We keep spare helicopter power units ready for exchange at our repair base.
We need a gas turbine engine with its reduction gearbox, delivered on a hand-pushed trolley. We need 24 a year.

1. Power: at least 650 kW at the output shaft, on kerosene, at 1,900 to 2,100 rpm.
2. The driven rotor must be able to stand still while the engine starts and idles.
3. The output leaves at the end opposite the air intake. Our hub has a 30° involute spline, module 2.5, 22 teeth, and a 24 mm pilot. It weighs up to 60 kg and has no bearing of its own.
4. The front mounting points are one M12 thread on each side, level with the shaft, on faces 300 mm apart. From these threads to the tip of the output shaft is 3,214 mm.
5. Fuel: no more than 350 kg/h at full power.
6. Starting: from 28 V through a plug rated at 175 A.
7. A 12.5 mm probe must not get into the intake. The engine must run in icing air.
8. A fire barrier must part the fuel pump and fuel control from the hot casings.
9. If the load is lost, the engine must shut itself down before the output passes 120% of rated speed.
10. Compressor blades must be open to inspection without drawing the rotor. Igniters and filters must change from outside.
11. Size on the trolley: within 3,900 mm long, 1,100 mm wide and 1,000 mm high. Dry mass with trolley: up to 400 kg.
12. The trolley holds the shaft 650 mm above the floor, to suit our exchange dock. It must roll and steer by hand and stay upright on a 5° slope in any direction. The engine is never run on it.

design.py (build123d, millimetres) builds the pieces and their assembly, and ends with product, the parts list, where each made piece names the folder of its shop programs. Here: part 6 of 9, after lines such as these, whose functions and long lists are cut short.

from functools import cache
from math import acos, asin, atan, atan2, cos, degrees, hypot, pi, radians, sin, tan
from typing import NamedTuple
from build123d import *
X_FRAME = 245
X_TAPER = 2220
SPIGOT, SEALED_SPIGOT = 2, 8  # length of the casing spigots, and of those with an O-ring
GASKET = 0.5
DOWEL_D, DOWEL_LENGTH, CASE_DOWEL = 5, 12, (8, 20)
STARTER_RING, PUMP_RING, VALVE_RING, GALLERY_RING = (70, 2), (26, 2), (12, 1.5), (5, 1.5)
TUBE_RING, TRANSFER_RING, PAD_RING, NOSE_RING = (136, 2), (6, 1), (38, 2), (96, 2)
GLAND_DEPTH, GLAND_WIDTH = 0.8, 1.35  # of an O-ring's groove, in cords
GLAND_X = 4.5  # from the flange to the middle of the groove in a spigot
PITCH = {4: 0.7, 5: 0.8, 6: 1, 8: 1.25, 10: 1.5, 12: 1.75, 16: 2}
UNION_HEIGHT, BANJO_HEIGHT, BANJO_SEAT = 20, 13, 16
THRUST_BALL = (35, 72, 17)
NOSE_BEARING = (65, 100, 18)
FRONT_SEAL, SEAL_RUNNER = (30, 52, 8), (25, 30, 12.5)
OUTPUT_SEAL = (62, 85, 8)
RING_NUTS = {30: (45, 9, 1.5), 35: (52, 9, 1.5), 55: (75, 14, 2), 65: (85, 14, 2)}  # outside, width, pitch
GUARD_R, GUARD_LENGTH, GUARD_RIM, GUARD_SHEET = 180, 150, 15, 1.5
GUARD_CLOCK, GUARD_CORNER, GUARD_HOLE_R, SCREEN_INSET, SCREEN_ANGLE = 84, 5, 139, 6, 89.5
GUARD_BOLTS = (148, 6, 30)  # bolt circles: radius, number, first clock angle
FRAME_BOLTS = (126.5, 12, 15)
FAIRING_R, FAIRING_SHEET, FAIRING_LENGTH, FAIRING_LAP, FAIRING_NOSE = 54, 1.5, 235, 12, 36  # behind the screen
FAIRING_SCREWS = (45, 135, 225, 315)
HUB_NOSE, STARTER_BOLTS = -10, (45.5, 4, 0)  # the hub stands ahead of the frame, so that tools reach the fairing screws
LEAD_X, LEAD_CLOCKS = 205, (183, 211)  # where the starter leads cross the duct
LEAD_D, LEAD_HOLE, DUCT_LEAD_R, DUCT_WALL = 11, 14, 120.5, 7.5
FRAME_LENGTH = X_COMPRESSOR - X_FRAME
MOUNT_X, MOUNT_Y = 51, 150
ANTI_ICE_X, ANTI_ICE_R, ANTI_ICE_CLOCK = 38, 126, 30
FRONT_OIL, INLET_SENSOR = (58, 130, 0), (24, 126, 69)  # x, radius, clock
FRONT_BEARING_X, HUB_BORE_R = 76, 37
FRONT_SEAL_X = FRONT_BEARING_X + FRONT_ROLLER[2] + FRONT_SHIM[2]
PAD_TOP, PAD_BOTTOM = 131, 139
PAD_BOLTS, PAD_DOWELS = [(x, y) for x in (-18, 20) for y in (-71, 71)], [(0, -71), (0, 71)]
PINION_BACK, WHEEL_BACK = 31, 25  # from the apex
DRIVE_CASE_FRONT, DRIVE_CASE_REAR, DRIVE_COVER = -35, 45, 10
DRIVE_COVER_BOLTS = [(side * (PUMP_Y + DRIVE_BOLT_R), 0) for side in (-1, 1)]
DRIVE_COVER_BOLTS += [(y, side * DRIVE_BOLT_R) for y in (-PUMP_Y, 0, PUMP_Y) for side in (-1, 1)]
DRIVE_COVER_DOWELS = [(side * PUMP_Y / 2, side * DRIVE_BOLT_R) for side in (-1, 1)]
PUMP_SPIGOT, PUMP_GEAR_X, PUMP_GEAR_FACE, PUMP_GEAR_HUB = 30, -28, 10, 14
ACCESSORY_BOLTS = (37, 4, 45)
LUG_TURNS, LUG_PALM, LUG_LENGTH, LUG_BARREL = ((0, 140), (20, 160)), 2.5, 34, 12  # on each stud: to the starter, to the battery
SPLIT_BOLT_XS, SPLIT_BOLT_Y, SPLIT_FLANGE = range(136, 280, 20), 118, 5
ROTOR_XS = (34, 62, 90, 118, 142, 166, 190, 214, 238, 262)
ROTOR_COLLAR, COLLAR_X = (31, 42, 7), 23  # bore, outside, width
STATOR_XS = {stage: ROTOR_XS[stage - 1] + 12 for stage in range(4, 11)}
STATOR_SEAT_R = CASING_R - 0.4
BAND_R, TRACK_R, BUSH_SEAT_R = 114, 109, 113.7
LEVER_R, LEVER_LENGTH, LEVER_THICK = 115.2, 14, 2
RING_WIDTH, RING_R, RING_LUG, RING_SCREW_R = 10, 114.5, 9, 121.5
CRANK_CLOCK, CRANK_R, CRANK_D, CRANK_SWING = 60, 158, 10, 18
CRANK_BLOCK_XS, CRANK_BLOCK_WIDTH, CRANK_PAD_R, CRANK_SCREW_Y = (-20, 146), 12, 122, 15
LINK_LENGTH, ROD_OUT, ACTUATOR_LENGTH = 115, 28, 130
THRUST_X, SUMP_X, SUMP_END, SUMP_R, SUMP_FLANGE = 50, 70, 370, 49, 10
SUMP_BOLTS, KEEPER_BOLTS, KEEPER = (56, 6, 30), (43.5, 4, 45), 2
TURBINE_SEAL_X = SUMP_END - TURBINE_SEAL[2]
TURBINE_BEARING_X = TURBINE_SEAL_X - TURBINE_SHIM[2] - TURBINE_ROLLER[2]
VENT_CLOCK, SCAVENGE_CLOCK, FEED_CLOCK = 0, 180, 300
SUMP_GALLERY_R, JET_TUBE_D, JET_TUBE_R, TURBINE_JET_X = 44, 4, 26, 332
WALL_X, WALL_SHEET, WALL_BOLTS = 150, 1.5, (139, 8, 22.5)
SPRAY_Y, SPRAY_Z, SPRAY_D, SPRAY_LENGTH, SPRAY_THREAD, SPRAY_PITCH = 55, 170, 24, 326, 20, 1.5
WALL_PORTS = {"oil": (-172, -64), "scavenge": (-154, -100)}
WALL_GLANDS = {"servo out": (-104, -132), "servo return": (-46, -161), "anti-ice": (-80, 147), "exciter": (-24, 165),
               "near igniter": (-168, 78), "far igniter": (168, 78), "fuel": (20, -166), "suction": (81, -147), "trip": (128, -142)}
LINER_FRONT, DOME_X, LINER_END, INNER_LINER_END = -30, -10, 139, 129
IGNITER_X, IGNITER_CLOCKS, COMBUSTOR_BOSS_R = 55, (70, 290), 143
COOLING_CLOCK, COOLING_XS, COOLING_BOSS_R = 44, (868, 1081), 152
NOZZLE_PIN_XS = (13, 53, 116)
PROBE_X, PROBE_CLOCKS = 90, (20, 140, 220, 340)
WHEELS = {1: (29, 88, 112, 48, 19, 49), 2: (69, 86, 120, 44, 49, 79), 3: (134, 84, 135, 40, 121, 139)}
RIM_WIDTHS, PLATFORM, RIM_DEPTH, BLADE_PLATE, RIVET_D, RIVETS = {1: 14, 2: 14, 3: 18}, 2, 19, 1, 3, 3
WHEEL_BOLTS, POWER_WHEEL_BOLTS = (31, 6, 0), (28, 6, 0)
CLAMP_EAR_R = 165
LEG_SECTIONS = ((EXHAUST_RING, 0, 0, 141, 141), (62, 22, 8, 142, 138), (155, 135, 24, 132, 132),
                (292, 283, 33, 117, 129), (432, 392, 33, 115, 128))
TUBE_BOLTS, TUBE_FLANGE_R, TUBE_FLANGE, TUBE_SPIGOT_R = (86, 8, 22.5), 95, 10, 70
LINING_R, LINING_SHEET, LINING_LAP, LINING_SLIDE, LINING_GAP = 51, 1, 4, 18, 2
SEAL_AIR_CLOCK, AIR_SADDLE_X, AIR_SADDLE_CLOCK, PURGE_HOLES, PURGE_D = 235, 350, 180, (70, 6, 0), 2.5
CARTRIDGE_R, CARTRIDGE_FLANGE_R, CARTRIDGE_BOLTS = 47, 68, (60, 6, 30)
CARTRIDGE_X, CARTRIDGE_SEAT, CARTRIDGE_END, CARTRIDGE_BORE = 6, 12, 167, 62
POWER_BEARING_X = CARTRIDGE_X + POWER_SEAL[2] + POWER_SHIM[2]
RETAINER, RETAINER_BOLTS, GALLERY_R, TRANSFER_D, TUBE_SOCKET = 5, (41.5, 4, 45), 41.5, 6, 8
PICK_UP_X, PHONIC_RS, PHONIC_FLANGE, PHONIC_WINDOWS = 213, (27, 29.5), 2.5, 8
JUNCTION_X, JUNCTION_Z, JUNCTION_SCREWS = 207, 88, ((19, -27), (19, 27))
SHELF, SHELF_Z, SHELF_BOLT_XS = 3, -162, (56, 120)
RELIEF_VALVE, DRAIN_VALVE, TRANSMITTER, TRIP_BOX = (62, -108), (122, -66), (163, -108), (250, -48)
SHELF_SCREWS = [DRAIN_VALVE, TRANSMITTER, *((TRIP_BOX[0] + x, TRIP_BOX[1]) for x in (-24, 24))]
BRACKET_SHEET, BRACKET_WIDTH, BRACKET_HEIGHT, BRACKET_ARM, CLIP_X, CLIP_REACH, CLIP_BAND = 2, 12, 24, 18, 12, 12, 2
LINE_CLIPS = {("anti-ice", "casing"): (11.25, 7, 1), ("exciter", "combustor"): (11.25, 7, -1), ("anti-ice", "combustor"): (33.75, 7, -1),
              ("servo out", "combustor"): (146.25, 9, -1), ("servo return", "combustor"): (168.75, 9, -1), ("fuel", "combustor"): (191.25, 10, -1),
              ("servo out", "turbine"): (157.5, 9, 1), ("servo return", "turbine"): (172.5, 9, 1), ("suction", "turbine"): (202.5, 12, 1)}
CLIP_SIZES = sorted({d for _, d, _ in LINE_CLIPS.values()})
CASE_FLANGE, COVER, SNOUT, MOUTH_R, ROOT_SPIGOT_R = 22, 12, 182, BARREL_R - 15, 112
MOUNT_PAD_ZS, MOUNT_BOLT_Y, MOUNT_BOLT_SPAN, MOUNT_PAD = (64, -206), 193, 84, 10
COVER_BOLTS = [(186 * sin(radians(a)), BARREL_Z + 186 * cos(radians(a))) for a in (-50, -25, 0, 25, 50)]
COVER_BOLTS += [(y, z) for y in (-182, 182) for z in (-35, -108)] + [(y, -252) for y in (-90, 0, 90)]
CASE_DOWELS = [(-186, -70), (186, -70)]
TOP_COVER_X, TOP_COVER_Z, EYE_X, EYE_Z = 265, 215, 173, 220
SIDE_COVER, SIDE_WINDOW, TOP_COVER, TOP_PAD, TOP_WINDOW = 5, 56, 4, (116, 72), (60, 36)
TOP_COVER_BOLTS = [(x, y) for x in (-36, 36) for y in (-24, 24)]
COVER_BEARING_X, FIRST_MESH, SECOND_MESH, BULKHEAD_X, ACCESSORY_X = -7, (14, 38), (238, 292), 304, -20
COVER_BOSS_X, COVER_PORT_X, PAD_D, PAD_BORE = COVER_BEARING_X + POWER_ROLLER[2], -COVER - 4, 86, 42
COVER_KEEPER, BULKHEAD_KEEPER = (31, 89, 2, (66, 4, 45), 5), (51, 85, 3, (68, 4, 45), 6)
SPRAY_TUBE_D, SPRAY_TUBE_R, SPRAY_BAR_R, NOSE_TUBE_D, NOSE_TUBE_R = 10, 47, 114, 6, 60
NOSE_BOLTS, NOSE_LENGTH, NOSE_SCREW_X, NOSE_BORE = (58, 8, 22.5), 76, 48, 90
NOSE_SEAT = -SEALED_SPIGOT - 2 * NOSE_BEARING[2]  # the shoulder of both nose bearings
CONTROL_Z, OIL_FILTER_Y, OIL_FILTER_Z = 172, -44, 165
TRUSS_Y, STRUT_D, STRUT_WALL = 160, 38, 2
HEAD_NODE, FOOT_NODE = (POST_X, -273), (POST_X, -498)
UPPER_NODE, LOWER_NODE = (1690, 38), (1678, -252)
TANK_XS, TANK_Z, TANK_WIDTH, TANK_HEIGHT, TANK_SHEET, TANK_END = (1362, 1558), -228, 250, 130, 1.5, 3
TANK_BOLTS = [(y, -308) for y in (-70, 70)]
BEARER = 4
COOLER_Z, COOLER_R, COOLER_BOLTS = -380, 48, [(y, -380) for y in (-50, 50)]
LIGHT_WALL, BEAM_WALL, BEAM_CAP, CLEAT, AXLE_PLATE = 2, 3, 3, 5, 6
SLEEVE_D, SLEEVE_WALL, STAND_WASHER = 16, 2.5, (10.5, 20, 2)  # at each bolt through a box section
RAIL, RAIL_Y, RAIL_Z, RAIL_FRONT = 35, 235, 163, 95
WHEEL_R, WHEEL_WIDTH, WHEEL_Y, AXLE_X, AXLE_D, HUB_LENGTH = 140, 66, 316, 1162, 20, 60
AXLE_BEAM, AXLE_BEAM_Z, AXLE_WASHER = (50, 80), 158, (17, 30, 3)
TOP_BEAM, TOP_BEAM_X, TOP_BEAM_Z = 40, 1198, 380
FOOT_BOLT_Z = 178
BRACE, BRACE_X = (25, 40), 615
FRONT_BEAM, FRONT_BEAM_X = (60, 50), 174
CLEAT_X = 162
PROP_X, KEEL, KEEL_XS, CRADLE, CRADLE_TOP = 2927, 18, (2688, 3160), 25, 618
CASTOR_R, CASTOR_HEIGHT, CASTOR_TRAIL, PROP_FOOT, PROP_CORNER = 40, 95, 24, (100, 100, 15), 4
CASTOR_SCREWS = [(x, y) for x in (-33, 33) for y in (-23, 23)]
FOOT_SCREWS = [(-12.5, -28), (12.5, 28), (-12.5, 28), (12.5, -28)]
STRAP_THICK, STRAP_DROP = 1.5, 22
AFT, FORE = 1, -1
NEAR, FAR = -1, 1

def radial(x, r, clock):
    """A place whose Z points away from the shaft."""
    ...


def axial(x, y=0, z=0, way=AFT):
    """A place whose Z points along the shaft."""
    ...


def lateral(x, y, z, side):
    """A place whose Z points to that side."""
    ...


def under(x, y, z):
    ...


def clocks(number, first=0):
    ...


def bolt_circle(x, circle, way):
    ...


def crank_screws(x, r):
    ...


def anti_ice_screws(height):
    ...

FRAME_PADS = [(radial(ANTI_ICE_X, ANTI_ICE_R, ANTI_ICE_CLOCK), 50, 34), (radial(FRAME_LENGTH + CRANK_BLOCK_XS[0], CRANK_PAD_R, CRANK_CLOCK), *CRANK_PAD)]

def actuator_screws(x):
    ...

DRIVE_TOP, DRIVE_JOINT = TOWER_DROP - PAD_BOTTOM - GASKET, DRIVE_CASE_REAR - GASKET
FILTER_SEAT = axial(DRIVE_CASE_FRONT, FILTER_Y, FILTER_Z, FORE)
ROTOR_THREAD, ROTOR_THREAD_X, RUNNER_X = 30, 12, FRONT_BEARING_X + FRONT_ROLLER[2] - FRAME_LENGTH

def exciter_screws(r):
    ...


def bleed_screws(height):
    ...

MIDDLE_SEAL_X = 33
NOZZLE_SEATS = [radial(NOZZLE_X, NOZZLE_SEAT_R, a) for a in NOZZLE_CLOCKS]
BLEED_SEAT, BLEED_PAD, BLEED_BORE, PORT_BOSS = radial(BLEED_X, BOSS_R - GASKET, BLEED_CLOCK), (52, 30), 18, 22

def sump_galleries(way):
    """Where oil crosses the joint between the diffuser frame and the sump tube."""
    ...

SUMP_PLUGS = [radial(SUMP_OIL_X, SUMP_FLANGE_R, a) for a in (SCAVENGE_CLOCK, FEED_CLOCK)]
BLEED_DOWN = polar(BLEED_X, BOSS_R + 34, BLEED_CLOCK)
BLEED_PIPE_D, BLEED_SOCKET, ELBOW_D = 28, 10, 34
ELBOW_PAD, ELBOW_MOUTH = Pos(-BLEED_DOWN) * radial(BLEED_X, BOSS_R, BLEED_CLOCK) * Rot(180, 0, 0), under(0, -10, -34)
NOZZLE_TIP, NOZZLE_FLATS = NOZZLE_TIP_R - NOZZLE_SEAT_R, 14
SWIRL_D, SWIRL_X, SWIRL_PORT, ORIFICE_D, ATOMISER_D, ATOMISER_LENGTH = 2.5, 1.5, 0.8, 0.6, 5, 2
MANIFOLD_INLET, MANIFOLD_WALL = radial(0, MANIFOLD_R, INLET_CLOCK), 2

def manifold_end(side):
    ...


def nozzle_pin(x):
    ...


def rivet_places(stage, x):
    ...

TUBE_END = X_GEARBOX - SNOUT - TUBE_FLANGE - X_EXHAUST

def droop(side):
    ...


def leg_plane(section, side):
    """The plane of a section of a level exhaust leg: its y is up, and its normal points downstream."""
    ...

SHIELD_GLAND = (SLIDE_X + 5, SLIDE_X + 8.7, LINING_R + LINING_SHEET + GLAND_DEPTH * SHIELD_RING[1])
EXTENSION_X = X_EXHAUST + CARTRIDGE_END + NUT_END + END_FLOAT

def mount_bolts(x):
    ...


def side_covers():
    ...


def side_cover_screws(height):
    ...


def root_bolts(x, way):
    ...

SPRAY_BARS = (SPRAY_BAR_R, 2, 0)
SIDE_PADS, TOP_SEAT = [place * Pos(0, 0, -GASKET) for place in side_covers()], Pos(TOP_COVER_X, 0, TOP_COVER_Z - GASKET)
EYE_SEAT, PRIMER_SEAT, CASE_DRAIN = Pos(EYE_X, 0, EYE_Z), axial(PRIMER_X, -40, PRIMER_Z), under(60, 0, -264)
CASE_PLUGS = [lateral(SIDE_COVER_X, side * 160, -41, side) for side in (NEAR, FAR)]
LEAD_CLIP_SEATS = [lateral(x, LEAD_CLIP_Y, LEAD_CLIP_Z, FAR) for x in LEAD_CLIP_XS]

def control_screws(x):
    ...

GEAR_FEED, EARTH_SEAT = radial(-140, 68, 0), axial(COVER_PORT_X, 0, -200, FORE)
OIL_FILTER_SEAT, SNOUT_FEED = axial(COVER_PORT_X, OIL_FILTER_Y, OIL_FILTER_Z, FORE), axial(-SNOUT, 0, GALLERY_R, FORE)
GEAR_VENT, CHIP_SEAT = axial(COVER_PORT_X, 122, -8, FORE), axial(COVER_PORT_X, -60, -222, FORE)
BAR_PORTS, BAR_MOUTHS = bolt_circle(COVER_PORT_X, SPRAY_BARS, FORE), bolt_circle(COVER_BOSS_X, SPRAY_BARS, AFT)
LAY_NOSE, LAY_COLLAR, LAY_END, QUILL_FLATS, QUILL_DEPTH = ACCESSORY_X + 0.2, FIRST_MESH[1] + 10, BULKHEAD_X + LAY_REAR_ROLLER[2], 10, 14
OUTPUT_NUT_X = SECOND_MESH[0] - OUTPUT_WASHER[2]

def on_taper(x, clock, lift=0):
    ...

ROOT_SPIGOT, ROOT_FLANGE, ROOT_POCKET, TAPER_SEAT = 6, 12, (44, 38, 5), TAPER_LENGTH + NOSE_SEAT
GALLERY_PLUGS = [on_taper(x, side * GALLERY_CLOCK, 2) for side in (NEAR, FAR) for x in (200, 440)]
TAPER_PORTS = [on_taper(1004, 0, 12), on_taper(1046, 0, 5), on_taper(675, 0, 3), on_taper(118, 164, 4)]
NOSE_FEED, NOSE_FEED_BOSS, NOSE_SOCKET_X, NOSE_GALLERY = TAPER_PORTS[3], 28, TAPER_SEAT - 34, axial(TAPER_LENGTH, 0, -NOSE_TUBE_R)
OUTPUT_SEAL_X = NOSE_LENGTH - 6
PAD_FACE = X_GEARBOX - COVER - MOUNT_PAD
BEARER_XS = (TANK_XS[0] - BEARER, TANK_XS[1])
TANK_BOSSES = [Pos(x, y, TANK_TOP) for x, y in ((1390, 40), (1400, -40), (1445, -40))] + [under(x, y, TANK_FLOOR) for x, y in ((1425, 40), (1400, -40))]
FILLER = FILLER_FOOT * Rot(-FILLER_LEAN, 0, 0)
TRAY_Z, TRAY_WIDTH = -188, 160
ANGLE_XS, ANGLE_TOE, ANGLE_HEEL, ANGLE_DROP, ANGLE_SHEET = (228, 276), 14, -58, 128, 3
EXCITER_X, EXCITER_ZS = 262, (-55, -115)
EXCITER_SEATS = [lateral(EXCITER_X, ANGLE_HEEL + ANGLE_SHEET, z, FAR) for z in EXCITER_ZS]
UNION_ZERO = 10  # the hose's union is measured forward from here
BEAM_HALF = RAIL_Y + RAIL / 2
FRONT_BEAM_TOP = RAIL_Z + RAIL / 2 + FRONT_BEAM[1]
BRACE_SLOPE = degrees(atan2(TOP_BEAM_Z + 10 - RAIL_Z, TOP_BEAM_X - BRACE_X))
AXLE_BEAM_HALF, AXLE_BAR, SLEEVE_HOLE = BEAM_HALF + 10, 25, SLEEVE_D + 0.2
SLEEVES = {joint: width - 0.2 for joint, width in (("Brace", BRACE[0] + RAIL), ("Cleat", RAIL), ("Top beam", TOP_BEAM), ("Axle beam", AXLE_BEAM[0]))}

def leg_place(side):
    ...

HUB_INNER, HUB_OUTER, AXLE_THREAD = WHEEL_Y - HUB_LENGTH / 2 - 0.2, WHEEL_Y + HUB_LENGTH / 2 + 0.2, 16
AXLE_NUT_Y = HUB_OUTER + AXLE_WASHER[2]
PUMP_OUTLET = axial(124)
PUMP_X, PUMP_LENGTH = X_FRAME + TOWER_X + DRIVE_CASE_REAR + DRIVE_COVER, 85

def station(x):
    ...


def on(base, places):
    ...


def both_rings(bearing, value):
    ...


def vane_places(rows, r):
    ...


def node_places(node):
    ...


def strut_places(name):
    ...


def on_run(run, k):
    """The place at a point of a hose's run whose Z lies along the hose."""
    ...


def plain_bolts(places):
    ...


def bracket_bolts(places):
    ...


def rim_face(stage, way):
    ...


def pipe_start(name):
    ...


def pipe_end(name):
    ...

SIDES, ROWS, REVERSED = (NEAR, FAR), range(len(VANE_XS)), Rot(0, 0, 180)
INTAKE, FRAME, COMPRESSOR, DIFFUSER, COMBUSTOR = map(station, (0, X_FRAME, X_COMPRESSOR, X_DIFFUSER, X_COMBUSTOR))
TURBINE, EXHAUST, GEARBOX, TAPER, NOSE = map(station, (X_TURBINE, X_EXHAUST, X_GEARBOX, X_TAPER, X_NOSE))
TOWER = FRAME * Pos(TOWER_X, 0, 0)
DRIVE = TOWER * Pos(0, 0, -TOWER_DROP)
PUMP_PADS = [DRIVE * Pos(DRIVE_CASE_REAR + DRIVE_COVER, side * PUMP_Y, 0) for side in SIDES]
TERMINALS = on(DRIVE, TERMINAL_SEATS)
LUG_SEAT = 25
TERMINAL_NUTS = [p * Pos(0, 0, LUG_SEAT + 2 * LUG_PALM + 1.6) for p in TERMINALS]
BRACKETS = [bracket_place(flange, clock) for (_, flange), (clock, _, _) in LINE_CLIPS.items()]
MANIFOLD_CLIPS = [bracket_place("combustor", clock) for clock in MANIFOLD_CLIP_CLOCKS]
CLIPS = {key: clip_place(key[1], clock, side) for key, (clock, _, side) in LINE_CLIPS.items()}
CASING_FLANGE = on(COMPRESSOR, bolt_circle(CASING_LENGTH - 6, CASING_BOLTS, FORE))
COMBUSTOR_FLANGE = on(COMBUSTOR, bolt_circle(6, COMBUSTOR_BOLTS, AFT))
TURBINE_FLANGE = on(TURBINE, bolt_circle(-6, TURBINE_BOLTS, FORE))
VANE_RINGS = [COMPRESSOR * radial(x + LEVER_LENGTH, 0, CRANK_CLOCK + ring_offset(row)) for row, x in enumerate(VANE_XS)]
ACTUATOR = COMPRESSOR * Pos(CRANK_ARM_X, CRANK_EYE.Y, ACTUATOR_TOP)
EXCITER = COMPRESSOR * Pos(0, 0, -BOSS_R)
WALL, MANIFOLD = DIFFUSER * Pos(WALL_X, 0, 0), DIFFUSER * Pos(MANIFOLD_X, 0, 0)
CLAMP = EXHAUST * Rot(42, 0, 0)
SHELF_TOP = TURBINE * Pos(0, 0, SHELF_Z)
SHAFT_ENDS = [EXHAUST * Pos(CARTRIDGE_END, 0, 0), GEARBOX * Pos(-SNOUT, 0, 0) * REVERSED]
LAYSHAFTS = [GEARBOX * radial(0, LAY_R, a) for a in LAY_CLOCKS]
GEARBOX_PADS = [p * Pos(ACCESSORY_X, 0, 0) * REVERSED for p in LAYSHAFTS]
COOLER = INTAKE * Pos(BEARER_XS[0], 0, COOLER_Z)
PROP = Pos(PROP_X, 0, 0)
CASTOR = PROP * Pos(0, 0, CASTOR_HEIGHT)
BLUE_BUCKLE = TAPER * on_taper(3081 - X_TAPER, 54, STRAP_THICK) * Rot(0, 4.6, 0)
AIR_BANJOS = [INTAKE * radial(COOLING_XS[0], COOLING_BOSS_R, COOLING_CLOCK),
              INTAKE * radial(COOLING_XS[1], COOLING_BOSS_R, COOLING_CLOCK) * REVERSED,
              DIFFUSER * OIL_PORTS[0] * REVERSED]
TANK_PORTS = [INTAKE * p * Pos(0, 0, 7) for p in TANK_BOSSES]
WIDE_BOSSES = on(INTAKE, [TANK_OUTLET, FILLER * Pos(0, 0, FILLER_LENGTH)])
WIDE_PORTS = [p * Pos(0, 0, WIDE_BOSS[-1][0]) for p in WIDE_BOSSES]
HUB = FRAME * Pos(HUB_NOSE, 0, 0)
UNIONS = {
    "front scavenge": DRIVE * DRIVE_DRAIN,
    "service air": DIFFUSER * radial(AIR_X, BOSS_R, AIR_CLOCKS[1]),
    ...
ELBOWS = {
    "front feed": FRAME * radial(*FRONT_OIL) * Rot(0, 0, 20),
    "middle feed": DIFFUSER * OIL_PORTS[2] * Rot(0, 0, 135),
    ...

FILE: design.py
# Fittings with two lines: the second leaves by the branch, or by the second socket
TEES = {("gear feed", "bar supply"): GEARBOX * GEAR_FEED, ("upper bar", "bar link"): GEARBOX * BAR_PORTS[0] * Rot(0, 0, 143)}
TWIN_BANJOS = {
    ("tank engine outlet", "tank primer outlet"): TANK_PORTS[3] * Rot(0, 0, -90),
    ("lower bar", "nose supply"): GEARBOX * BAR_PORTS[1] * Rot(0, 0, 217),
    ("nose primer", "nose feed"): TAPER * NOSE_FEED * Rot(0, 0, 128),
}
SUCTION_ELBOWS = {"tank gear outlet": WIDE_PORTS[0] * Rot(0, 0, 12), "gear scavenge": GEARBOX * CASE_DRAIN * Rot(0, 0, 204)}
# Lines to the airframe hang free and end in a coupling or plug
FREE_ENDS = {
    "fuel supply": INTAKE * Pos(407, -195, -566),
    "air offtake": INTAKE * Pos(650, -195, -398) * Rot(0, 8, 0),
    "overboard": INTAKE * Pos(747, -100, -420) * Rot(0, 18, 0),
    "battery": INTAKE * Pos(62, 100, -450) * Rot(0, 50, 0),
}
SUPPLY_RUN = ((402, -196, -454), (384, -186, -376), (335, -150, -283), (274, -114, -228))
COCK_RUN = ((128, 64, -404), (200, 47, -399), (252, 36, -394), (298, 26, -388), (345, 0, -352), (420, -55, -310))
HOT_AIR_RUN = ((599, -83, 113), (480, -93, 112), (424, -99, 110), (378, -103, 108))
PLUGS = on(TAPER, TAPER_PORTS[:3]) + on(GEARBOX, CASE_PLUGS) + TANK_PORTS[4:]
LEAD_CLIPS = on(GEARBOX, LEAD_CLIP_SEATS)
# The faces of the trolley under the washers of its bolts, and of its nuts
STAND_BOLTS = {"Brace": [lateral(BRACE_X, side * (BEAM_HALF + BRACE[0]), RAIL_Z, side) for side in SIDES],
               "Cleat": [lateral(CLEAT_X, side * BEAM_HALF, RAIL_Z, side) for side in SIDES],
               "Top beam": [axial(TOP_BEAM_X - TOP_BEAM / 2, side * TRUSS_Y, TOP_BEAM_Z, FORE) for side in SIDES],
               "Axle beam": [axial(AXLE_X - AXLE_BEAM[0] / 2, side * TRUSS_Y, FOOT_BOLT_Z, FORE) for side in SIDES]}
STAND_NUTS = {"Brace": [lateral(BRACE_X, side * (BEAM_HALF - RAIL), RAIL_Z, -side) for side in SIDES],
              "Cleat": [lateral(CLEAT_X, side * (BEAM_HALF - RAIL - CLEAT), RAIL_Z, -side) for side in SIDES]}

PLACES = {
    # Intake
    "Guard lid": [INTAKE],
    "Guard back": [INTAKE * Pos(GUARD_LENGTH, 0, 0) * REVERSED],

    "Guard screen": [INTAKE * Rot(a + 45, 0, 0) for a in clocks(4, GUARD_CLOCK)],
    "Guard bar": [INTAKE * Rot(a, 0, 0) for a in clocks(4, GUARD_CLOCK)],
    "Guard lug": [INTAKE * Pos(GUARD_LENGTH, 0, 0)],
    "Guard nut": on(INTAKE, bolt_circle(GUARD_LENGTH - GUARD_SHEET, GUARD_BOLTS, FORE)),
    "Guard bolt": on(INTAKE, bolt_circle(GUARD_LENGTH + 6, GUARD_BOLTS, AFT)),
    "Intake duct": [INTAKE],
    "Duct bolt": on(INTAKE, bolt_circle(X_FRAME - 6, FRAME_BOLTS, FORE)),
    "Duct grommet": [INTAKE * radial(LEAD_X, DUCT_LEAD_R, a) * Rot(0, -90, 0) for a in LEAD_CLOCKS],
    "Starter fairing": [HUB],
    "Fairing screw": [HUB * radial(FAIRING_LAP / 2, FAIRING_R, a) for a in FAIRING_SCREWS],
    "Fairing grommet": [INTAKE * radial(LEAD_X, FAIRING_R, a) * Rot(0, -90, 0) for a in LEAD_CLOCKS],
    "Starter": [HUB],
    "Starter clutch": [HUB],
    "Starter screw": on(HUB, bolt_circle(-6, STARTER_BOLTS, FORE)),
    "Starter O-ring": [HUB * axial(GLAND_X)],
    # Front frame and accessory drive
    "Front frame": [FRAME],
    "Frame bolt": on(FRAME, bolt_circle(FRAME_LENGTH - 8, FRAME_BOLTS, FORE)),
    **both_rings("Front roller", [FRAME * axial(FRONT_BEARING_X)]),
    "Front seal": [FRAME * axial(FRONT_SEAL_X)],
    "Seal runner": [COMPRESSOR * axial(RUNNER_X)],
    "Front shim": [FRAME * axial(FRONT_SEAL_X, way=FORE)],
    "Front seal circlip": [FRAME * axial(FRONT_SEAL_X + FRONT_SEAL[2])],
    "Front roller circlip": [FRAME * axial(FRONT_BEARING_X, way=FORE)],
    "Front jet": [FRAME * Pos(FRONT_OIL[0], 0, 0)],
    "Bevel pinion": [TOWER * axial(0, way=FORE) * Rot(0, 0, -90), DRIVE * Rot(0, 0, 90) * Rot(0, 180, 0)],
    "Bevel wheel": [DRIVE * axial(0, way=FORE)],
    "Tower wheel": [TOWER],
    "Tower shim": [TOWER * under(0, 0, -WHEEL_BACK)],
    "Tower shaft": [TOWER],
    "Tower needle bearing": [TOWER * Pos(0, 0, -48)],
    **both_rings("Tower bearing", [TOWER * Pos(0, 0, -PAD_BOTTOM)]),
    "Drive circlip": [TOWER * Pos(0, 0, -PAD_TOP), *(pad * axial(PUMP_GEAR_X, way=FORE) for pad in PUMP_PADS)],
    "Accessory case": [DRIVE],
    "Accessory case bolt": [TOWER * Pos(x, y, -PAD_TOP) for x, y in PAD_BOLTS],
    "Pad gasket": [DRIVE * Pos(0, 0, DRIVE_TOP)],
    "Pad dowel": [*(DRIVE * Pos(x, y, DRIVE_TOP - DOWEL_LENGTH / 2) for x, y in PAD_DOWELS),
                  *(DRIVE * axial(DRIVE_JOINT - DOWEL_LENGTH / 2, y, z) for y, z in DRIVE_COVER_DOWELS)],
    "Accessory shaft": [DRIVE],
    **both_rings("Drive front bearing", [DRIVE * axial(-27)]),
    **both_rings("Drive rear bearing", [DRIVE * axial(DRIVE_CASE_REAR)]),
    "Accessory cover": [DRIVE * Pos(DRIVE_CASE_REAR, 0, 0)],
    "Accessory cover screw": [DRIVE * axial(DRIVE_CASE_REAR + DRIVE_COVER, y, z) for y, z in DRIVE_COVER_BOLTS],
    "Cover gasket": [DRIVE * Pos(DRIVE_JOINT, 0, 0)],
    "Pump gear": [pad * Pos(PUMP_GEAR_X, 0, 0) * Rot(90, 0, 0) for pad in PUMP_PADS],
    "Fuel pump": PUMP_PADS[:1],
    "Fuel pump shaft": [PUMP_PADS[0] * Rot(90, 0, 0)],
    "Engine oil pump": PUMP_PADS[1:],
    "Engine oil filter": [PUMP_PADS[1] * Pos(PUMP_OUTLET.position)],
    "Engine oil pump shaft": [PUMP_PADS[1] * Rot(90, 0, 0)],
    "Pump screw": [pad * p for pad in PUMP_PADS for p in bolt_circle(8, ACCESSORY_BOLTS, AFT)],
    "Pump O-ring": [pad * axial(-GLAND_X) for pad in PUMP_PADS],
    "Fuel control": [PUMP_PADS[0] * Pos(PUMP_LENGTH, 0, 0)],
    "Fuel control bolt": on(PUMP_PADS[0], bolt_circle(PUMP_LENGTH + 8, ACCESSORY_BOLTS, AFT)),
    "Fuel filter bowl": [DRIVE * FILTER_SEAT],
    "Fuel filter head": [DRIVE * FILTER_SEAT],
    "Starter terminal": TERMINALS,
    "Starter lug": [p * Pos(0, 0, LUG_SEAT + k * LUG_PALM) * Rot(0, 0, a) for p, turns in zip(TERMINALS, LUG_TURNS) for k, a in enumerate(turns)],
    "Terminal washer": [p * Pos(0, 0, LUG_SEAT + 2 * LUG_PALM) for p in TERMINALS],
    "Terminal nut": TERMINAL_NUTS,
    "Terminal cap": TERMINAL_NUTS,
    "Anti-ice valve": [FRAME * radial(ANTI_ICE_X, ANTI_ICE_R, ANTI_ICE_CLOCK)],
    "Anti-ice screw": on(FRAME, anti_ice_screws(8)),
    "Anti-ice O-ring": [FRAME * FRAME_PADS[0][0] * Pos(0, 0, GLAND_DEPTH * VALVE_RING[1] / 2)],
    "Inlet sensor": [FRAME * radial(*INLET_SENSOR)],
    # Compressor
    "Compressor shaft": [COMPRESSOR],
    **{f"Compressor disc {k}": [COMPRESSOR * Pos(ROTOR_XS[k - 1], 0, 0)] for k in range(1, 11)},
    "Rotor collar": [COMPRESSOR * Pos(COLLAR_X, 0, 0)],
    "Rotor nut": [COMPRESSOR * axial(COLLAR_X, way=FORE)],
    "Upper casing": [COMPRESSOR],
    "Lower casing": [COMPRESSOR],
    "Split line bolt": [COMPRESSOR * Pos(x, y, SPLIT_FLANGE) for x in SPLIT_BOLT_XS for y in (-SPLIT_BOLT_Y, SPLIT_BOLT_Y)],
    "Split line nut": [COMPRESSOR * under(x, y, -SPLIT_FLANGE) for x in SPLIT_BOLT_XS for y in (-SPLIT_BOLT_Y, SPLIT_BOLT_Y)],
    "Casing bolt": plain_bolts(CASING_FLANGE),
    **{f"Stator {k}": [COMPRESSOR * radial(STATOR_XS[k], 0, a) for a in (0, 180)] for k in range(4, 11)},
    "Stator screw": [COMPRESSOR * radial(x, STATOR_SEAT_R, a) for a in (0, 180) for x in STATOR_XS.values()],
    **{f"Vane {k}": vane_places([k], 0) for k in range(0, 4)},
    "Vane bush": vane_places(ROWS, BUSH_SEAT_R),
    "Vane lever": vane_places(ROWS, LEVER_R),
    "Vane nut": vane_places(ROWS, LEVER_R + LEVER_THICK),
    "Forked vane ring": VANE_RINGS,
    "Vane ring": [p * Rot(180, 0, 0) for p in VANE_RINGS],
    "Vane ring screw": [p * Pos(0, side * RING_SCREW_R, RING_LUG) for p in VANE_RINGS for side in SIDES],
    "Vane crank": [COMPRESSOR * radial(0, CRANK_R, CRANK_CLOCK) * Rot(-CRANK_SWING / 2, 0, 0)],
    "Crank block": [COMPRESSOR * radial(x, CRANK_PAD_R, CRANK_CLOCK) for x in CRANK_BLOCK_XS],
    "Crank block screw": [COMPRESSOR * p for x in CRANK_BLOCK_XS for p in crank_screws(x, CRANK_PAD_R + 6)],
    "Vane link": [ACTUATOR * Pos(4.1, 0, ROD_OUT)],
    "Link screw": [ACTUATOR * axial(7.2, 0, ROD_OUT + z) for z in (0, LINK_LENGTH)],
    "Vane actuator": [ACTUATOR],
    "Actuator rod": [ACTUATOR],
    "Actuator screw": on(DRIVE, actuator_screws(DRIVE_CASE_REAR - 10)),
    "Exciter bracket": [EXCITER],
    "Exciter": [EXCITER * Pos(EXCITER_X, ANGLE_HEEL, sum(EXCITER_ZS) / 2)],
    "Exciter screw": on(EXCITER, exciter_screws(ANGLE_SHEET) + EXCITER_SEATS),
    # Diffuser and firewall
    "Diffuser frame": [DIFFUSER],
    "Middle seal": [DIFFUSER * axial(MIDDLE_SEAL_X)],
    **both_rings("Rotor thrust bearing", [DIFFUSER * axial(THRUST_X)]),
    "Sump tube": [DIFFUSER],
    "Sump screw": on(DIFFUSER, bolt_circle(SUMP_X + SUMP_FLANGE, SUMP_BOLTS, AFT)),
    "Sump plug": [DIFFUSER * p * Pos(0, 0, -0.5) for p in SUMP_PLUGS],
    "Gallery O-ring": [DIFFUSER * p * Pos(0, 0, GLAND_DEPTH * GALLERY_RING[1] / 2) for p in sump_galleries(AFT)],
    "Jet tube": [DIFFUSER * Rot(FEED_CLOCK, 0, 0)],
    "Turbine jet": [DIFFUSER * radial(TURBINE_JET_X, 0, FEED_CLOCK)],
    "Bleed elbow": [DIFFUSER * Pos(BLEED_DOWN)],
    "Bleed gasket": [DIFFUSER * BLEED_SEAT],
    "Bleed pipe": [DIFFUSER * Pos(BLEED_DOWN + ELBOW_MOUTH.position) * Pos(0, 0, BLEED_SOCKET)],
    "Bleed screw": on(DIFFUSER, bleed_screws(5)),
    "Firewall": [WALL],
    "Firewall rim": [WALL],
    "Firewall seal": [WALL],
    "Firewall hood": [WALL * Pos(-WALL_SHEET, 0, 0)],
    "Hood band": [WALL * Pos(-WALL_SHEET, 0, 0)],
    "Drain shield": [WALL * Pos(-WALL_SHEET, 0, 0)],
    "Spray pipe": [WALL * Pos(-WALL_SHEET, SPRAY_Y, SPRAY_Z)],
    "Spray pipe nut": [WALL * axial(0, SPRAY_Y, SPRAY_Z)],
    "Firewall bolt": on(WALL, bolt_circle(-WALL_SHEET, WALL_BOLTS, FORE)),
    "Grommet": [WALL * Pos(0, y, z) for y, z in WALL_GLANDS.values()],
    "Bulkhead union": [WALL * Pos(0, y, z) for y, z in WALL_PORTS.values()],
    # Combustor
    "Combustor casing": [COMBUSTOR],
    "Combustor bolt": plain_bolts(COMBUSTOR_FLANGE),
    "Outer liner": [COMBUSTOR],
    "Inner liner": [COMBUSTOR],
    "Liner dome": [COMBUSTOR * Pos(DOME_X, 0, 0)],
    "Fuel nozzle": on(DIFFUSER, NOZZLE_SEATS),
    "Nozzle washer": on(DIFFUSER, NOZZLE_SEATS),
    "Atomiser cap": [DIFFUSER * seat * Pos(SWIRL_X, 0, NOZZLE_TIP) for seat in NOZZLE_SEATS],
    "Nozzle nut": on(DIFFUSER, NOZZLE_SEATS),
    "Feed stub": on(DIFFUSER, NOZZLE_SEATS),
    "Manifold inlet": [MANIFOLD * MANIFOLD_INLET],
    "Hose nut": [MANIFOLD * MANIFOLD_INLET, *(WALL * axial(UNION_ZERO, y, z, FORE) for y, z in WALL_PORTS.values())],
    "Manifold clip": MANIFOLD_CLIPS,
    "Fuel manifold": [MANIFOLD],
    "Manifold cap": [MANIFOLD * manifold_end(side) for side in SIDES],
    "Igniter": [COMBUSTOR * radial(IGNITER_X, COMBUSTOR_BOSS_R, a) for a in IGNITER_CLOCKS],
    # Turbines
    **both_rings("Turbine roller", [DIFFUSER * axial(TURBINE_BEARING_X)]),
    "Turbine seal": [DIFFUSER * axial(TURBINE_SEAL_X)],
    "Turbine shim": [DIFFUSER * axial(TURBINE_SEAL_X, way=FORE)],
    "Seal keeper": [DIFFUSER * Pos(SUMP_END, 0, 0)],
    "Keeper screw": on(DIFFUSER, bolt_circle(SUMP_END + KEEPER, KEEPER_BOLTS, AFT)),
    "Turbine roller circlip": [DIFFUSER * axial(TURBINE_BEARING_X, way=FORE)],
    "Turbine shaft": [TURBINE],
    "Tie bolt": [TURBINE * Pos(WHEELS[2][5], 0, 0)],
    "Tie nut": [TURBINE * axial(WHEELS[2][5])],
    "Turbine casing": [TURBINE],
    "Power casing": [TURBINE],
    "Turbine casing bolt": plain_bolts(TURBINE_FLANGE) + bracket_bolts(TURBINE_FLANGE),
    **{f"Turbine nozzle {k}": [TURBINE] for k in range(1, 4)},
    **{f"Turbine shroud {k}": [TURBINE] for k in range(1, 4)},
    **{f"Turbine wheel {k}": [TURBINE] for k in range(1, 4)},
    **{f"Turbine blade {k}": [TURBINE * radial(WHEELS[k][0], 0, a) for a in clocks(WHEELS[k][3])] for k in WHEELS},
    **{f"Blade plate {k}": [TURBINE * Pos(x, 0, 0) for x in (rim_face(k, FORE) - BLADE_PLATE, rim_face(k, AFT))] for k in WHEELS},
    "Plate rivet": [TURBINE * p for k in (1, 2) for p in rivet_places(k, rim_face(k, AFT) + BLADE_PLATE)],
    "Power plate rivet": on(TURBINE, rivet_places(3, rim_face(3, AFT) + BLADE_PLATE)),
    "Nozzle pin": [TURBINE * nozzle_pin(x) for x in NOZZLE_PIN_XS],
    "Wheel screw": on(TURBINE, bolt_circle(WHEELS[2][5], WHEEL_BOLTS, AFT)),
    "Power wheel screw": on(TURBINE, bolt_circle(WHEELS[3][4], POWER_WHEEL_BOLTS, FORE)),
    "Thermocouple": [TURBINE * radial(PROBE_X, COOLING_BOSS_R, a) for a in PROBE_CLOCKS],
    "Clamp half": [CLAMP, CLAMP * Rot(180, 0, 0)],
    "Clamp screw": [CLAMP * Pos(0, y, 10) for y in (-CLAMP_EAR_R, CLAMP_EAR_R)],
    "Clamp nut": [CLAMP * under(0, y, -10) for y in (-CLAMP_EAR_R, CLAMP_EAR_R)],
    # Exhaust and power shaft
    "Exhaust frame": [EXHAUST],
    "Near upper exhaust shell": [EXHAUST * droop(NEAR)],
    "Near lower exhaust shell": [EXHAUST * droop(NEAR)],
    "Far upper exhaust shell": [EXHAUST * droop(FAR)],
    "Far lower exhaust shell": [EXHAUST * droop(FAR)],
    "Exhaust rim": [EXHAUST * droop(side) * leg_plane(LEG_SECTIONS[-1], side).location for side in (NEAR, FAR)],
    "Torque tube": [EXHAUST],
    "Heat shield": [EXHAUST],
    "Shield O-ring": [EXHAUST * axial(TUBE_END + sum(SHIELD_GLAND[:2]) / 2)],
    "Shield grommet": [EXHAUST * radial(PICK_UP_X, LINING_R + LINING_SHEET, AIR_SADDLE_CLOCK) * Rot(0, -90, 0)],
    "Tube flange": [EXHAUST * Pos(TUBE_END, 0, 0)],
    "Tube O-ring": [GEARBOX * axial(-SNOUT - GLAND_X)],
    "Tube bolt": on(EXHAUST, bolt_circle(TUBE_END, TUBE_BOLTS, FORE)),
    "Box saddle": [EXHAUST * Pos(JUNCTION_X, 0, 0)],
    "Air saddle": [EXHAUST * radial(x, 0, AIR_SADDLE_CLOCK) for x in (AIR_SADDLE_X, PICK_UP_X)],
    "Junction box": [EXHAUST * Pos(JUNCTION_X, 0, JUNCTION_Z)],
    "Junction box screw": [EXHAUST * Pos(JUNCTION_X + x, y, JUNCTION_Z + 4) for x, y in JUNCTION_SCREWS],
    "Bearing cartridge": [EXHAUST],
    "Cartridge screw": on(EXHAUST, bolt_circle(CARTRIDGE_X - KEEPER, CARTRIDGE_BOLTS, FORE)),
    "Cartridge shield": [EXHAUST * Pos(CARTRIDGE_X - KEEPER, 0, 0)],
    "Power seal": [EXHAUST * axial(CARTRIDGE_X)],
    "Power shim": [EXHAUST * axial(POWER_BEARING_X, way=FORE)],
    **both_rings("Power roller", [EXHAUST * axial(POWER_BEARING_X), GEARBOX * axial(COVER_BEARING_X)]),
    "Power spacer": [EXHAUST],
    "Pinion spacer": [GEARBOX],
    "Phonic wheel": SHAFT_ENDS[:1],
    **both_rings("Power thrust bearing", [end * axial(-THRUST_BALL[2]) for end in SHAFT_ENDS]),
    "Bearing retainer": SHAFT_ENDS,
    "Retainer screw": [end * p for end in SHAFT_ENDS for p in bolt_circle(RETAINER, RETAINER_BOLTS, AFT)],
    "Power shaft nut": [end * axial(x) for end, x in zip(SHAFT_ENDS, (PHONIC_FLANGE, 0))],
    "Power shaft": [EXHAUST],
    "Extension shaft": [station(EXTENSION_X)],
    "Oil transfer tube": [EXHAUST * Pos(CARTRIDGE_END, 0, GALLERY_R)],
    "Transfer O-ring": [end * axial(-GLAND_WIDTH * TRANSFER_RING[1] / 2, 0, GALLERY_R) for end in SHAFT_ENDS],
    # Reduction gearbox
    "Gear case": [GEARBOX],
    "Gear cover": [GEARBOX],
    "Speed pick-up": [EXHAUST * radial(PICK_UP_X, JUNCTION_Z, AIR_SADDLE_CLOCK)],
    "Chip detector": [GEARBOX * CHIP_SEAT],
    "Gear cover bolt": [GEARBOX * axial(-COVER, y, z, FORE) for y, z in COVER_BOLTS],
    "Case gasket": [GEARBOX],
    "Case dowel": [GEARBOX * axial(GASKET - CASE_DOWEL[1] / 2, y, z) for y, z in CASE_DOWELS],
    "Cover keeper": [GEARBOX * Pos(COVER_BOSS_X, 0, 0)],
    "Cover keeper screw": on(GEARBOX, bolt_circle(COVER_BOSS_X + COVER_KEEPER[2], COVER_KEEPER[3], AFT)),
    "Bulkhead keeper": [GEARBOX * Pos(BULKHEAD_X - BULKHEAD_KEEPER[2], 0, 0)],
    "Bulkhead keeper screw": on(GEARBOX, bolt_circle(BULKHEAD_X - BULKHEAD_KEEPER[2], BULKHEAD_KEEPER[3], FORE)),
    "Spray tube": [GEARBOX],
    "Spray bar": [GEARBOX * radial(0, SPRAY_BAR_R, a) for a in clocks(*SPRAY_BARS[1:])],
    "Input pinion": [GEARBOX],
    "Layshaft": LAYSHAFTS,
    "Lay wheel": LAYSHAFTS,
    **both_rings("Lay front roller", [p * axial(COVER_BEARING_X) for p in LAYSHAFTS]),
    **both_rings("Lay rear roller", [p * axial(BULKHEAD_X) for p in LAYSHAFTS]),
    "Layshaft circlip": [p * seat for seat in (axial(COVER_BEARING_X, way=FORE), axial(LAY_END)) for p in LAYSHAFTS],
    "Output wheel": [GEARBOX],
    "Output wheel washer": [GEARBOX * axial(OUTPUT_NUT_X)],
    "Output wheel nut": [GEARBOX * axial(OUTPUT_NUT_X, way=FORE)],
    "Output shaft": [GEARBOX],
    **both_rings("Output roller", [GEARBOX * axial(BULKHEAD_X)]),
    "Tapered housing": [TAPER],
    "Taper screw": on(TAPER, root_bolts(ROOT_FLANGE, AFT)),
    "Taper gasket": [TAPER * Pos(-GASKET, 0, 0)],
    "Gallery plug": on(TAPER, GALLERY_PLUGS),
    "Nose tube": [TAPER],
    "Nose gallery screw": [TAPER * NOSE_GALLERY * Pos(0, 0, -0.5)],
    **both_rings("Nose roller", [NOSE * axial(NOSE_SEAT)]),
    **both_rings("Nose thrust bearing", [NOSE * axial(NOSE_SEAT + NOSE_BEARING[2])]),
    "Nose nut": [NOSE * axial(-SEALED_SPIGOT)],
    "Nose cap": [NOSE],
    "Nose O-ring": [NOSE * axial(-GLAND_X)],
    "Output seal": [NOSE * axial(OUTPUT_SEAL_X - OUTPUT_SEAL[2])],
    "Nose screw": on(NOSE, bolt_circle(NOSE_SCREW_X, NOSE_BOLTS, AFT)),
    "Side cover": on(GEARBOX, side_covers()),
    "Side gasket": on(GEARBOX, SIDE_PADS),
    "Side cover screw": [GEARBOX * c * s for c in side_covers() for s in side_cover_screws(SIDE_COVER)],
    "Top cover": [GEARBOX * Pos(TOP_COVER_X, 0, TOP_COVER_Z)],
    "Top gasket": [GEARBOX * TOP_SEAT],
    "Top cover bolt": [GEARBOX * Pos(TOP_COVER_X + x, y, TOP_COVER_Z + TOP_COVER) for x, y in TOP_COVER_BOLTS],
    "Lifting eye": [GEARBOX * EYE_SEAT],
    "Governor": GEARBOX_PADS[:1],
    "Governor quill": GEARBOX_PADS[:1],
    "Gearbox oil pump": GEARBOX_PADS[1:2],
    "Gearbox pump quill": GEARBOX_PADS[1:2],
    "Scavenge pump": GEARBOX_PADS[2:3],
    "Scavenge pump quill": GEARBOX_PADS[2:3],
    "Generator": GEARBOX_PADS[3:],
    "Generator quill": GEARBOX_PADS[3:],
    "Accessory bolt": [pad * p for pad in GEARBOX_PADS for p in bolt_circle(8, ACCESSORY_BOLTS, AFT)],
    "Accessory O-ring": [pad * axial(-GLAND_X) for pad in GEARBOX_PADS],
    "Oil filter": [GEARBOX * OIL_FILTER_SEAT],
    "Connector box": [GEARBOX * Pos(-COVER, 45, CONTROL_Z)],
    "Connector box screw": on(GEARBOX, control_screws(-COVER - 4)),
    "Priming pump": [GEARBOX * PRIMER_SEAT],
    "Earth stud": [GEARBOX * EARTH_SEAT * Pos(0, 0, 23)],
    "Earth nut": [GEARBOX * EARTH_SEAT],
    # Pipes, valves and oil tank
    "Delivery pipe": pipe_start("delivery"),
    "Spill pipe": pipe_start("spill"),
    "Opening pipe": pipe_start("opening"),
    "Closing pipe": pipe_start("closing"),
    "Oil pipe": pipe_start("oil"),
    "Scavenge pipe": pipe_start("scavenge"),
    "Breather pipe": pipe_start("breather"),
    "Breather": [INTAKE * pipe_end("breather")],
    "Cooling pipe": [INTAKE * radial(COOLING_XS[0], COOLING_BOSS_R + BANJO_HEIGHT, COOLING_CLOCK)],
    "Pipe lagging": [INTAKE * radial(COOLING_XS[0] + 24, COOLING_BOSS_R + BANJO_HEIGHT, COOLING_CLOCK) * axial(0)],
    "Air banjo": AIR_BANJOS,
    "Oil banjo": [SHELF_TOP * Pos(*RELIEF_VALVE) * REVERSED],
    "Hose union": list(UNIONS.values()),
    "Hose banjo": list(ELBOWS.values()),
    "Hose tee": list(TEES.values()),
    "Twin banjo": list(TWIN_BANJOS.values()),
    "Suction elbow": list(SUCTION_ELBOWS.values()),
    "Plug": PLUGS,
    "Valve shelf": [SHELF_TOP],
    "Shelf bolt": [*(SHELF_TOP * under(x, 0, -SHELF) for x in SHELF_BOLT_XS), *(SHELF_TOP * Pos(x, y) for x, y in SHELF_SCREWS)],
    "Relief valve": [SHELF_TOP * Pos(*RELIEF_VALVE, -SHELF)],
    "Drain valve": [SHELF_TOP * Pos(*DRAIN_VALVE, -SHELF)],
    "Pressure transmitter": [SHELF_TOP * Pos(*TRANSMITTER, -SHELF)],
    "Trip unit": [SHELF_TOP * Pos(*TRIP_BOX, -SHELF)],
    "Tank shell": [INTAKE * Pos(TANK_XS[0] + TANK_END, 0, TANK_Z)],
    "Tank end": [INTAKE * Pos(x, 0, TANK_Z) for x in (TANK_XS[0], TANK_XS[1] - TANK_END)],
    "Tank boss": on(INTAKE, TANK_BOSSES),
    "Wide boss": WIDE_BOSSES,
    "Tank tray": [INTAKE * Pos(TANK_XS[0] + TANK_END, 0, TRAY_Z)],
    "Filler neck": [INTAKE * FILLER],
    "Filler cap": WIDE_PORTS[1:],
    "Tank bolt": [INTAKE * axial(x + way * BEARER, y, z, way) for x, way in zip(TANK_XS, (FORE, AFT)) for y, z in TANK_BOLTS],
    "Tank nut": [INTAKE * axial(x + way * TANK_END, y, z, way) for x, way in zip(TANK_XS, (AFT, FORE)) for y, z in TANK_BOLTS],
    "Oil cooler": [COOLER],
    "Cooler bolt": [INTAKE * axial(TANK_XS[0], y, z) for y, z in COOLER_BOLTS],
    "Hose band": [on_run(SUPPLY_RUN, 1) * Pos(0, 0, -4)],
    "Line bracket": BRACKETS,
    "Bracket bolt": bracket_bolts(CASING_FLANGE + COMBUSTOR_FLANGE),
    **{f"Line clip {d}": [place for key, place in CLIPS.items() if LINE_CLIPS[key][1] == d] for d in CLIP_SIZES},
    "Lead clip": LEAD_CLIPS,
    "Clip screw": [place * Pos(0, 0, CLIP_BAND) for place in (*CLIPS.values(), *LEAD_CLIPS)],
    "Chafe sleeve": [on_run(HOT_AIR_RUN, 2) * Pos(0, 0, -18)],
    "Fuel coupling": [FREE_ENDS["fuel supply"]],
    "Air coupling": [FREE_ENDS["air offtake"]],
    "Drain coupling": [FREE_ENDS["overboard"]],
    "Cock connector": [on_run(COCK_RUN, 2) * Pos(0, 0, 20)],
    "Battery plug": [FREE_ENDS["battery"]],
    # Mount trusses
    "Head node": node_places(HEAD_NODE),
    "Foot node": node_places(FOOT_NODE),
    "Upper node": node_places(UPPER_NODE),
    "Lower node": node_places(LOWER_NODE),
    "Post": strut_places("post"),
    "Upper strut": strut_places("upper"),
    "Middle strut": strut_places("middle"),
    "Lower strut": strut_places("lower"),
    "Mount pad": [INTAKE * Pos(PAD_FACE, side * TRUSS_Y, z) * Rot(90 - 90 * side, 0, 0) for side in SIDES for z in MOUNT_PAD_ZS],
    "Mount screw": on(GEARBOX, mount_bolts(-COVER - MOUNT_PAD)),
    "Front bearer": [station(BEARER_XS[0])],
    "Rear bearer": [station(BEARER_XS[1])],
    # Trolley
    "Rail": [Pos(RAIL_FRONT, side * RAIL_Y, RAIL_Z) for side in SIDES],
    "Brace": [Pos(BRACE_X, side * (BEAM_HALF + BRACE[0] / 2), RAIL_Z) * Rot(0, -BRACE_SLOPE, 0) for side in SIDES],
    "Top beam": [Pos(TOP_BEAM_X, 0, TOP_BEAM_Z)],
    "Axle beam": [Pos(AXLE_X, 0, AXLE_BEAM_Z)],
    "Axle plate": [Pos(AXLE_X, side * (AXLE_BEAM_HALF + AXLE_PLATE / 2), AXLE_BEAM_Z) for side in SIDES],
    "Axle": [Pos(AXLE_X, 0, WHEEL_R) * Rot(0, 0, 90)],
    "Tyre": [Pos(AXLE_X, side * WHEEL_Y, WHEEL_R) * Rot(0, 0, 90) for side in SIDES],
    "Wheel disc": [Pos(AXLE_X, side * WHEEL_Y, WHEEL_R) * Rot(0, 0, 90) for side in SIDES],
    "Axle washer": [lateral(AXLE_X, side * HUB_OUTER, WHEEL_R, side) for side in SIDES],

    "Axle nut": [lateral(AXLE_X, side * AXLE_NUT_Y, WHEEL_R, side) for side in SIDES],
    "Front beam": [Pos(FRONT_BEAM_X, 0, FRONT_BEAM_TOP - FRONT_BEAM[1] / 2)],
    "Beam cap": [lateral(FRONT_BEAM_X, side * (BEAM_HALF - BEAM_CAP), FRONT_BEAM_TOP - FRONT_BEAM[1] / 2, side) for side in SIDES],
    "Cleat": [Pos(CLEAT_X, side * (BEAM_HALF - RAIL - CLEAT / 2), RAIL_Z) for side in SIDES],
    **{f"{joint} bolt": [face * Pos(0, 0, STAND_WASHER[2]) for face in faces] for joint, faces in STAND_BOLTS.items()},
    **{f"{joint} nut": [face * Pos(0, 0, STAND_WASHER[2]) for face in faces] for joint, faces in STAND_NUTS.items()},
    **{f"{joint} sleeve": [face * Pos(0, 0, -SLEEVES[joint]) for face in faces] for joint, faces in STAND_BOLTS.items()},
    "Stand washer": [face for faces in (*STAND_NUTS.values(), *STAND_BOLTS.values()) for face in faces],
    "Near leg": [leg_place(NEAR)],
    "Far leg": [leg_place(FAR)],
    "Leg head": [FRAME * Pos(MOUNT_X, side * MOUNT_Y, 0) * Rot(0, 0, 90 - 90 * side) for side in SIDES],
    "Engine bolt": [FRAME * lateral(MOUNT_X, side * (MOUNT_Y + 6), 0, side) for side in SIDES],
    # Prop
    "Prop keel": [PROP],
    "Prop cradle": [PROP * Pos(x, 0, 0) for x in (-CRADLE, 0)],
    "Prop foot": [CASTOR],
    "Foot screw": [CASTOR * under(x, y, 0) for x, y in FOOT_SCREWS],
    "Castor plate": [CASTOR],
    "Castor fork": [CASTOR],
    "Castor wheel": [PROP * Pos(CASTOR_TRAIL, 0, CASTOR_R) * Rot(0, 0, 90)],
    "Castor screw": [CASTOR * under(x, y, -2.5) for x, y in CASTOR_SCREWS],
    "Red strap": [TAPER],
    "Red strap second turn": [TAPER],
    "Red buckle": [TAPER * on_taper(2768 - X_TAPER, 0, STRAP_THICK) * Rot(0, 5.3, 0)],
    "Blue strap": [TAPER],
    "Blue strap second turn": [TAPER],
    "Blue buckle": [BLUE_BUCKLE],
    "Blue strap tail": [Pos((BLUE_BUCKLE * Pos(0, -20, 1)).position)],
}


def placed(name, piece):
    return [place * piece for place in PLACES[name]]


# ================================================================ What each piece is made of, or bought as
SHEET_ALLOY, BAR_ALLOY, CAST_ALLOY = "aluminium 5052-H32", "aluminium 6061-T6", "aluminium A356"
STAINLESS, PIPE_STEEL, HOT_STEEL, BLADE_STEEL = (f"stainless steel {grade}" for grade in ("304", "316", "310", "17-4PH"))
NICKEL = "nickel alloy 625"
GEAR_STEEL, SHAFT_STEEL = "case-hardening steel 20MnCr5", "alloy steel 34CrNiMo6"
GASKET_SHEET = "aramid paper"
MILD_STEEL, TUBE_STEEL = "mild steel S235", "structural steel S355"

OLIVE, GUARD_OLIVE, SCREEN_OLIVE, GREEN = "#969a85 paint", "#868e78 paint", "#656a58 paint", "#8fcfa9 paint"
BLUE_GREY, LEG_BLUE, SLATE = "#4f6573 paint", "#4d5f6b paint", "#4a535f paint"
CHARCOAL, BLACK, RED, BLUE = "#303136 paint", "#1c1d21 paint", "#d8485c fabric", "#3f7fdc fabric"
TINTED, STRAW, DULL, SOOT = "#a8937f steel", "#bdb3a8 steel", "#8c8680 steel", "#2b2a2d steel"  # bare, tinted by heat

STARTER = "starter motor 28 V 3 kW with overrunning clutch"
FUEL_PUMP = "gear fuel pump 40 bar, 600 l/h at 4200 rpm"
FUEL_FILTER = "fuel filter 40 micron"
ENGINE_OIL_PUMP = "oil pressure and scavenge pump 4 bar, 4200 rpm"
GEARBOX_OIL_PUMP = "oil pump with relief valve 4 bar, 30 l/min at 9200 rpm"
SCAVENGE_PUMP = "oil scavenge pump 45 l/min at 9200 rpm"
VANE_ACTUATOR = "fuel-powered actuator cylinder, bore 20, stroke 11"
GOVERNOR = "flyweight speed governor 9200 rpm"
GENERATOR = "DC generator 28 V 1400 W"
WHEEL = "trolley wheel 280 x 66 with rubber tyre, bore 20, 200 kg"
SWIVEL_CASTOR = "swivel castor 80 mm, 120 kg"
RED_STRAP, BLUE_STRAP = "red lashing strap with ratchet", "blue lashing strap with cam buckle"


def thread(male, d, place, length, pitch=None):
    """A thread that starts at a place and runs against its Z."""
    ends = [list((place * Pos(0, 0, -z)).position) for z in (0, length)]
    return {"male": male, "d": d, "pitch": pitch or PITCH[d], "from": ends[0], "to": ends[1]}


def tapped(d, places, depth, pitch=None):
    return [thread(False, d, place, depth, pitch) for place in places]


def studs(d, *spans):
    return [thread(True, d, Pos(0, 0, z0), z0 - z1) for z0, z1 in spans]


def made(material, finish=None, **more):
    return {"material": material, "finish": finish or ("stainless steel" if material.startswith(("stainless", "nickel")) else "steel"), **more}


def bought(name, finish=None, grams=None, threads=None, **more):
    given = {"bought": name, "finish": finish, "grams": grams, "threads": threads, **more}
    return {key: value for key, value in given.items() if value}


def ring_nut(d):
    _, width, pitch = RING_NUTS[d]
    return bought(f"slotted nut with locking insert KMK{d // 5}, M{d} x {pitch}", "steel", material="steel",
                  threads=tapped(d, [Pos(0, 0, width)], width, pitch))


def main_bearing(kind, size, rpm):
    """Jet-oiled; hot-hard rings, and a clearance that is left after both are pressed."""
    return bought(f"aircraft {kind} {size[0]} x {size[1]} x {size[2]}, M50 steel, machined silver-plated cage, P4, C4, {rpm} rpm", "steel",
                  material="steel")


def wheel_screw(length):
    """It grows with heat as the wheel does, and so keeps its preload."""
    return bought(f"cap screw M8 x {length}, alloy 718, wire-locked", "stainless steel", material="steel", threads=studs(8, (0, -length)))


def union_nut(name, grams, union, pitch):
    d, start, end = union
    return bought(f"{name} M{d} x {pitch}, 37 degree flare", "stainless steel", grams, tapped(d, [Pos(0, 0, end)], end - start - 2, pitch))
